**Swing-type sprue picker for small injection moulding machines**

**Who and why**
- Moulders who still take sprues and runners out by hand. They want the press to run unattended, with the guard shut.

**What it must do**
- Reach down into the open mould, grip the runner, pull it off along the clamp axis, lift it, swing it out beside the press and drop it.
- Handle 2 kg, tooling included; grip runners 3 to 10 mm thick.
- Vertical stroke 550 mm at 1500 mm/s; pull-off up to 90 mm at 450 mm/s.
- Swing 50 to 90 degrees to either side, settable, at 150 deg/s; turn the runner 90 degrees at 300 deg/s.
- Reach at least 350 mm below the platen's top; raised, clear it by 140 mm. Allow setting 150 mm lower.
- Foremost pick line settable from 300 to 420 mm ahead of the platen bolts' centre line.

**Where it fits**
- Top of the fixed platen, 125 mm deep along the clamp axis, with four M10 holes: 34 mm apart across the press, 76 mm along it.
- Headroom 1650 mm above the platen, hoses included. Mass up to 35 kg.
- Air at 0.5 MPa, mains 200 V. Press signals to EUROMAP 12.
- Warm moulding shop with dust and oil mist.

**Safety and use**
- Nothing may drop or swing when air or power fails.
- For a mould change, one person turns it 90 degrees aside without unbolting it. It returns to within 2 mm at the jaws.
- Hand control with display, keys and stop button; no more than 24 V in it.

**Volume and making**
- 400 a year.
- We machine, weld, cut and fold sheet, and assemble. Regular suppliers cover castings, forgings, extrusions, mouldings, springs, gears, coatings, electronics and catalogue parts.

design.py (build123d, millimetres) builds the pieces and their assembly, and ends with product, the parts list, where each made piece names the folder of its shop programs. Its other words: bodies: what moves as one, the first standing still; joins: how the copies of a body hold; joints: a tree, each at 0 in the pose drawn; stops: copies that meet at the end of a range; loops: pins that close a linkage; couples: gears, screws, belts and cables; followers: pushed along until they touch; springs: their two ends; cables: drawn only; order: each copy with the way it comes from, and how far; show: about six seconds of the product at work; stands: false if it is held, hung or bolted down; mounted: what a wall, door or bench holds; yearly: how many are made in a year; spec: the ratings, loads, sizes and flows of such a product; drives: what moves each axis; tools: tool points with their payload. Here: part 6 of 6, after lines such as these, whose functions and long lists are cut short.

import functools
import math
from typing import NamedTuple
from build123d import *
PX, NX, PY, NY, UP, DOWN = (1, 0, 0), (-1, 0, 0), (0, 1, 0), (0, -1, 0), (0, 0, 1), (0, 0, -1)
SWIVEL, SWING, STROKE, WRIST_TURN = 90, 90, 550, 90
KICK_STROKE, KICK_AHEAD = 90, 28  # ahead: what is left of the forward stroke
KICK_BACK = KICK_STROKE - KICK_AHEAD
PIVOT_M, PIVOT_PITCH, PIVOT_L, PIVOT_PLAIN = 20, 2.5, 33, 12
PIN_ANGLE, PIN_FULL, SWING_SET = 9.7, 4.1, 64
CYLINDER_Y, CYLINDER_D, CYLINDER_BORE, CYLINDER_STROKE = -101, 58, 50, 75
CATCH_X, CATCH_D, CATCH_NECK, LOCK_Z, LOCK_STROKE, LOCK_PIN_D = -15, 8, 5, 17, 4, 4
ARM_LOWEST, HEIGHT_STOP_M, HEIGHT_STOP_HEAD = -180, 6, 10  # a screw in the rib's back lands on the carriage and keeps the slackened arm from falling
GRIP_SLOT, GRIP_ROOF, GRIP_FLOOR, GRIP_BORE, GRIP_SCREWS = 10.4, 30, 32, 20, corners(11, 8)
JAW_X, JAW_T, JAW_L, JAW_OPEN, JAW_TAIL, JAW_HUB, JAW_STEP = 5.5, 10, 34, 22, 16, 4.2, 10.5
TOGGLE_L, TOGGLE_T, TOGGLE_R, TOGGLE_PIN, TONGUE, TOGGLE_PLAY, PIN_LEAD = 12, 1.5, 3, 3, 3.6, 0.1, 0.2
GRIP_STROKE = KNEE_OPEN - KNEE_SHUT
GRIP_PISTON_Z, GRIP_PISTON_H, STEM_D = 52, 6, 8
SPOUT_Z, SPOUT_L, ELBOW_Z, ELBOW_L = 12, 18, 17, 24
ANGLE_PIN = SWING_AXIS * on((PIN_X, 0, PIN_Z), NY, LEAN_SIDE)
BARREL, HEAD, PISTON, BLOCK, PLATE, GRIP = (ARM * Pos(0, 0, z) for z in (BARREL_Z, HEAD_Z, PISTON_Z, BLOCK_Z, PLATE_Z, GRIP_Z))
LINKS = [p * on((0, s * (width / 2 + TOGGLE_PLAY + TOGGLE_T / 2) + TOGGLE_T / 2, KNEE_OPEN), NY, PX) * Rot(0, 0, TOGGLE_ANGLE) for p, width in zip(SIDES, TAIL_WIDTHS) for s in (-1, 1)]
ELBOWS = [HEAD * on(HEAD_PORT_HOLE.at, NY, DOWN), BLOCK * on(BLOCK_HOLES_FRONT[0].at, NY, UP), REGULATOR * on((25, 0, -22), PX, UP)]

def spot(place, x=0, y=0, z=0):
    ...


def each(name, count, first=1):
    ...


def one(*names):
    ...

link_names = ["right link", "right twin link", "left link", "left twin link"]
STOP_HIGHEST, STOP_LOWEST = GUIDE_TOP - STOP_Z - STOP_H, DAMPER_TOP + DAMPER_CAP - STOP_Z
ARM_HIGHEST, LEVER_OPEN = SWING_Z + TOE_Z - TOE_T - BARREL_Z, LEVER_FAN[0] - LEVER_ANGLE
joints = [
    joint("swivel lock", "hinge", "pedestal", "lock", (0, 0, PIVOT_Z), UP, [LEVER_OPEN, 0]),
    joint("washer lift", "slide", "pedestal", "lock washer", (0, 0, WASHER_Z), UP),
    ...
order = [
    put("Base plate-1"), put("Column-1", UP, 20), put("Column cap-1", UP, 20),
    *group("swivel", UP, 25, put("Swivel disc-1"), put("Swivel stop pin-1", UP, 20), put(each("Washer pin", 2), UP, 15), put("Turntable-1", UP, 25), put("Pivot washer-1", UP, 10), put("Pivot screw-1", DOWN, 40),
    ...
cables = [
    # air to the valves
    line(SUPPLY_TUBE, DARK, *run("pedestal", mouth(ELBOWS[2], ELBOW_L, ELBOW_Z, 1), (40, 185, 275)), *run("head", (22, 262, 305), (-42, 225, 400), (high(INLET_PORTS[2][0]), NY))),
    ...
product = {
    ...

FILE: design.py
    "joins": [
        ["Column-1", "Base plate-1", "weld"], ["Column cap-1", "Column-1", "weld"],  # MAG fillets
        ["Swivel stop pin-1", "Swivel disc-1", "press"], ["Rod bush-1", "Arm block-1", "press"], ["Earth stud-1", "Valve panel-1", "press"], ["Earth stud-2", "Control box-1", "press"],
        *[[c, "Swivel disc-1", "press"] for c in each("Washer pin", 2)], ["Grip magnet-1", "Grip piston-1", "glue"],
        *[[c, "Arm block-1", "press"] for c in each("Guide bush", 2)], *[[c, "Valve panel-1", "press"] for c in each("Standoff", 4) + each("Clinch nut", 6)],
        *[[c, "Control box-1", "press"] for c in each("Standoff", 8, 5)],
        *[[c, "Rod end-1", "press"] for c in each("Pin bearing outer", 2)],
        *[[c, "Gripper body-1", "press"] for c in each("Jaw pivot", 2)], ["Tail pin-1", "Jaw-1", "press"], ["Tail pin-2", "Counter jaw-1", "press"],
        ["Swing bracket-1", "Swing shaft-1", "clamp"],
        ["Circlip-1", "Body-1", "snap"],  # sprung out into its groove; the outer rings slip in between it and the lip
        ["Snap ring-1", "Arm block-1", "snap"], ["Entry plate-1", "Valve panel-1", "snap"],
        *[[c, "Pendant top-1", "glue"] for c in one("Display window", "Display bezel", "Corner pad")],  # by transfer tape
    ],
    "joints": joints,
    "stops": [
        {"joint": "swivel", "at": 0, "between": one("Turntable", "Swivel stop pin")}, {"joint": "swivel", "at": SWIVEL, "between": one("Turntable", "Swivel stop pin")},
        {"joint": "vertical", "at": 0, "between": one("Piston bumper", "Cylinder head")}, {"joint": "vertical", "at": STROKE, "between": one("Piston", "Arm block")},
        {"joint": "kick", "at": -KICK_AHEAD, "between": one("Kick piston", "Kick cylinder")}, {"joint": "kick", "at": KICK_BACK, "between": one("Kick piston", "Kick cylinder")},
        {"joint": "arm height", "at": ARM_LOWEST, "between": one("Height stop screw", "Carriage")}, {"joint": "arm height", "at": ARM_HIGHEST, "between": one("Arm block", "Carriage")},
    ],
    "couples": [{"follows": "washer lift", "drive": "swivel lock", "ratio": -PIVOT_PITCH / 360, "between": one("Pivot washer", "Pivot screw")}],
    "loops": [{"between": ["swing rod", "angle pin"], "at": spot(ANGLE_PIN, z=-CYLINDER_Y), "axis": list(PY)},
              *[{"between": [name, f"{name.split()[0]} jaw"], "at": spot(place, TOGGLE_L, 0, TOGGLE_T / 2), "axis": list(PY)} for name, place in zip(link_names, LINKS)]],
    "followers": [{"joint": "kick buffer", "between": one("Kick plunger", "End cap"), "toward": -1}, {"joint": "arm buffer", "between": one("Arm plunger", "Stroke stop"), "toward": -1},
                  {"joint": "stop buffer", "between": ["Kick plunger-2", "Carriage-1"], "toward": -1}, {"joint": "up buffer", "between": one("Up plunger", "Gripper plate"), "toward": -1}],
    "springs": [{"copy": "Grip spring-1", "from": ["gripper", spot(GRIP, z=GRIP_FLOOR)], "to": ["grip piston", spot(GRIP, z=GRIP_PISTON_Z)]}],
    # Forces are the pistons' at 0.5 MPa (rated) and 0.6 MPa (peak), each the weaker way, and less its spring if it has one.
    # The swing's is 881 N on a crank arm of 49 mm with the arm swung out. Set for 90 degrees, that arm is 22 mm while the arm is upright and its weight asks least
    "drives": [
        {"joint": "swing", "by": one("Swing cylinder", "Swing rod"), "rated": 43, "peak": 52, "speed": 150},
        {"joint": "kick", "by": one("Kick cylinder", "Kick piston"), "rated": 132, "peak": 158, "speed": 450},
        {"joint": "vertical", "by": one("Barrel", "Piston"), "rated": 206, "peak": 247, "speed": 1500},
        {"joint": "wrist", "by": one("Wrist actuator", "Wrist table"), "rated": 0.5, "peak": 0.6, "speed": 300},
        {"joint": "grip", "by": one("Gripper body", "Grip piston"), "rated": 122, "peak": 153, "speed": 45},
        {"joint": "drop lock", "by": one("Lock cylinder", "Lock pin"), "rated": 25, "peak": 31, "speed": 40},
    ],
    "tools": [{"on": "Gripper body-1", "at": spot(GRIP, z=4 - JAW_L), "payload_kg": 2}],
    "cables": cables,
    "order": order,
    "show": [
        {"move": {"angle setting": 0, "drop lock": LOCK_STROKE, "kick": KICK_BACK}, "seconds": 0.4}, {"move": {"vertical": 125}, "seconds": 0.5}, {"move": {"kick": -KICK_AHEAD}, "seconds": 0.4},
        {"move": {"grip": round(GRIP_STROKE, 2)}, "seconds": 0.2}, {"move": {"kick": KICK_BACK}, "seconds": 0.4}, {"move": {"vertical": 0}, "seconds": 0.4},
        {"move": {"swing": SWING_SET, "angle setting": 0, "wrist": WRIST_TURN}, "seconds": 1}, {"move": {"vertical": -STOP_LOWEST}, "seconds": 0.7}, {"move": {"grip": 0}, "seconds": 0.2}, {"move": {"vertical": 0}, "seconds": 0.6},
        {"move": {"swing": 0, "angle setting": 0, "wrist": 0, "kick": 0}, "seconds": 1}, {"move": {"drop lock": 0}, "seconds": 0.2},
    ],
    "stands": False,
    "mounted": ["Base plate-1"],
    "spec": {"grams": 29000, "volts": 200, "watts": 30, "loads": [{"in": "Barrel-1", "bar": 6}],
             "flows": [{"of": "air", "bar": 5, "in": spot(ELBOWS[1], ELBOW_L - 3, 0, ELBOW_Z), "out": spot(BARREL, 9, 0, 50), "bore": 1}]},
}
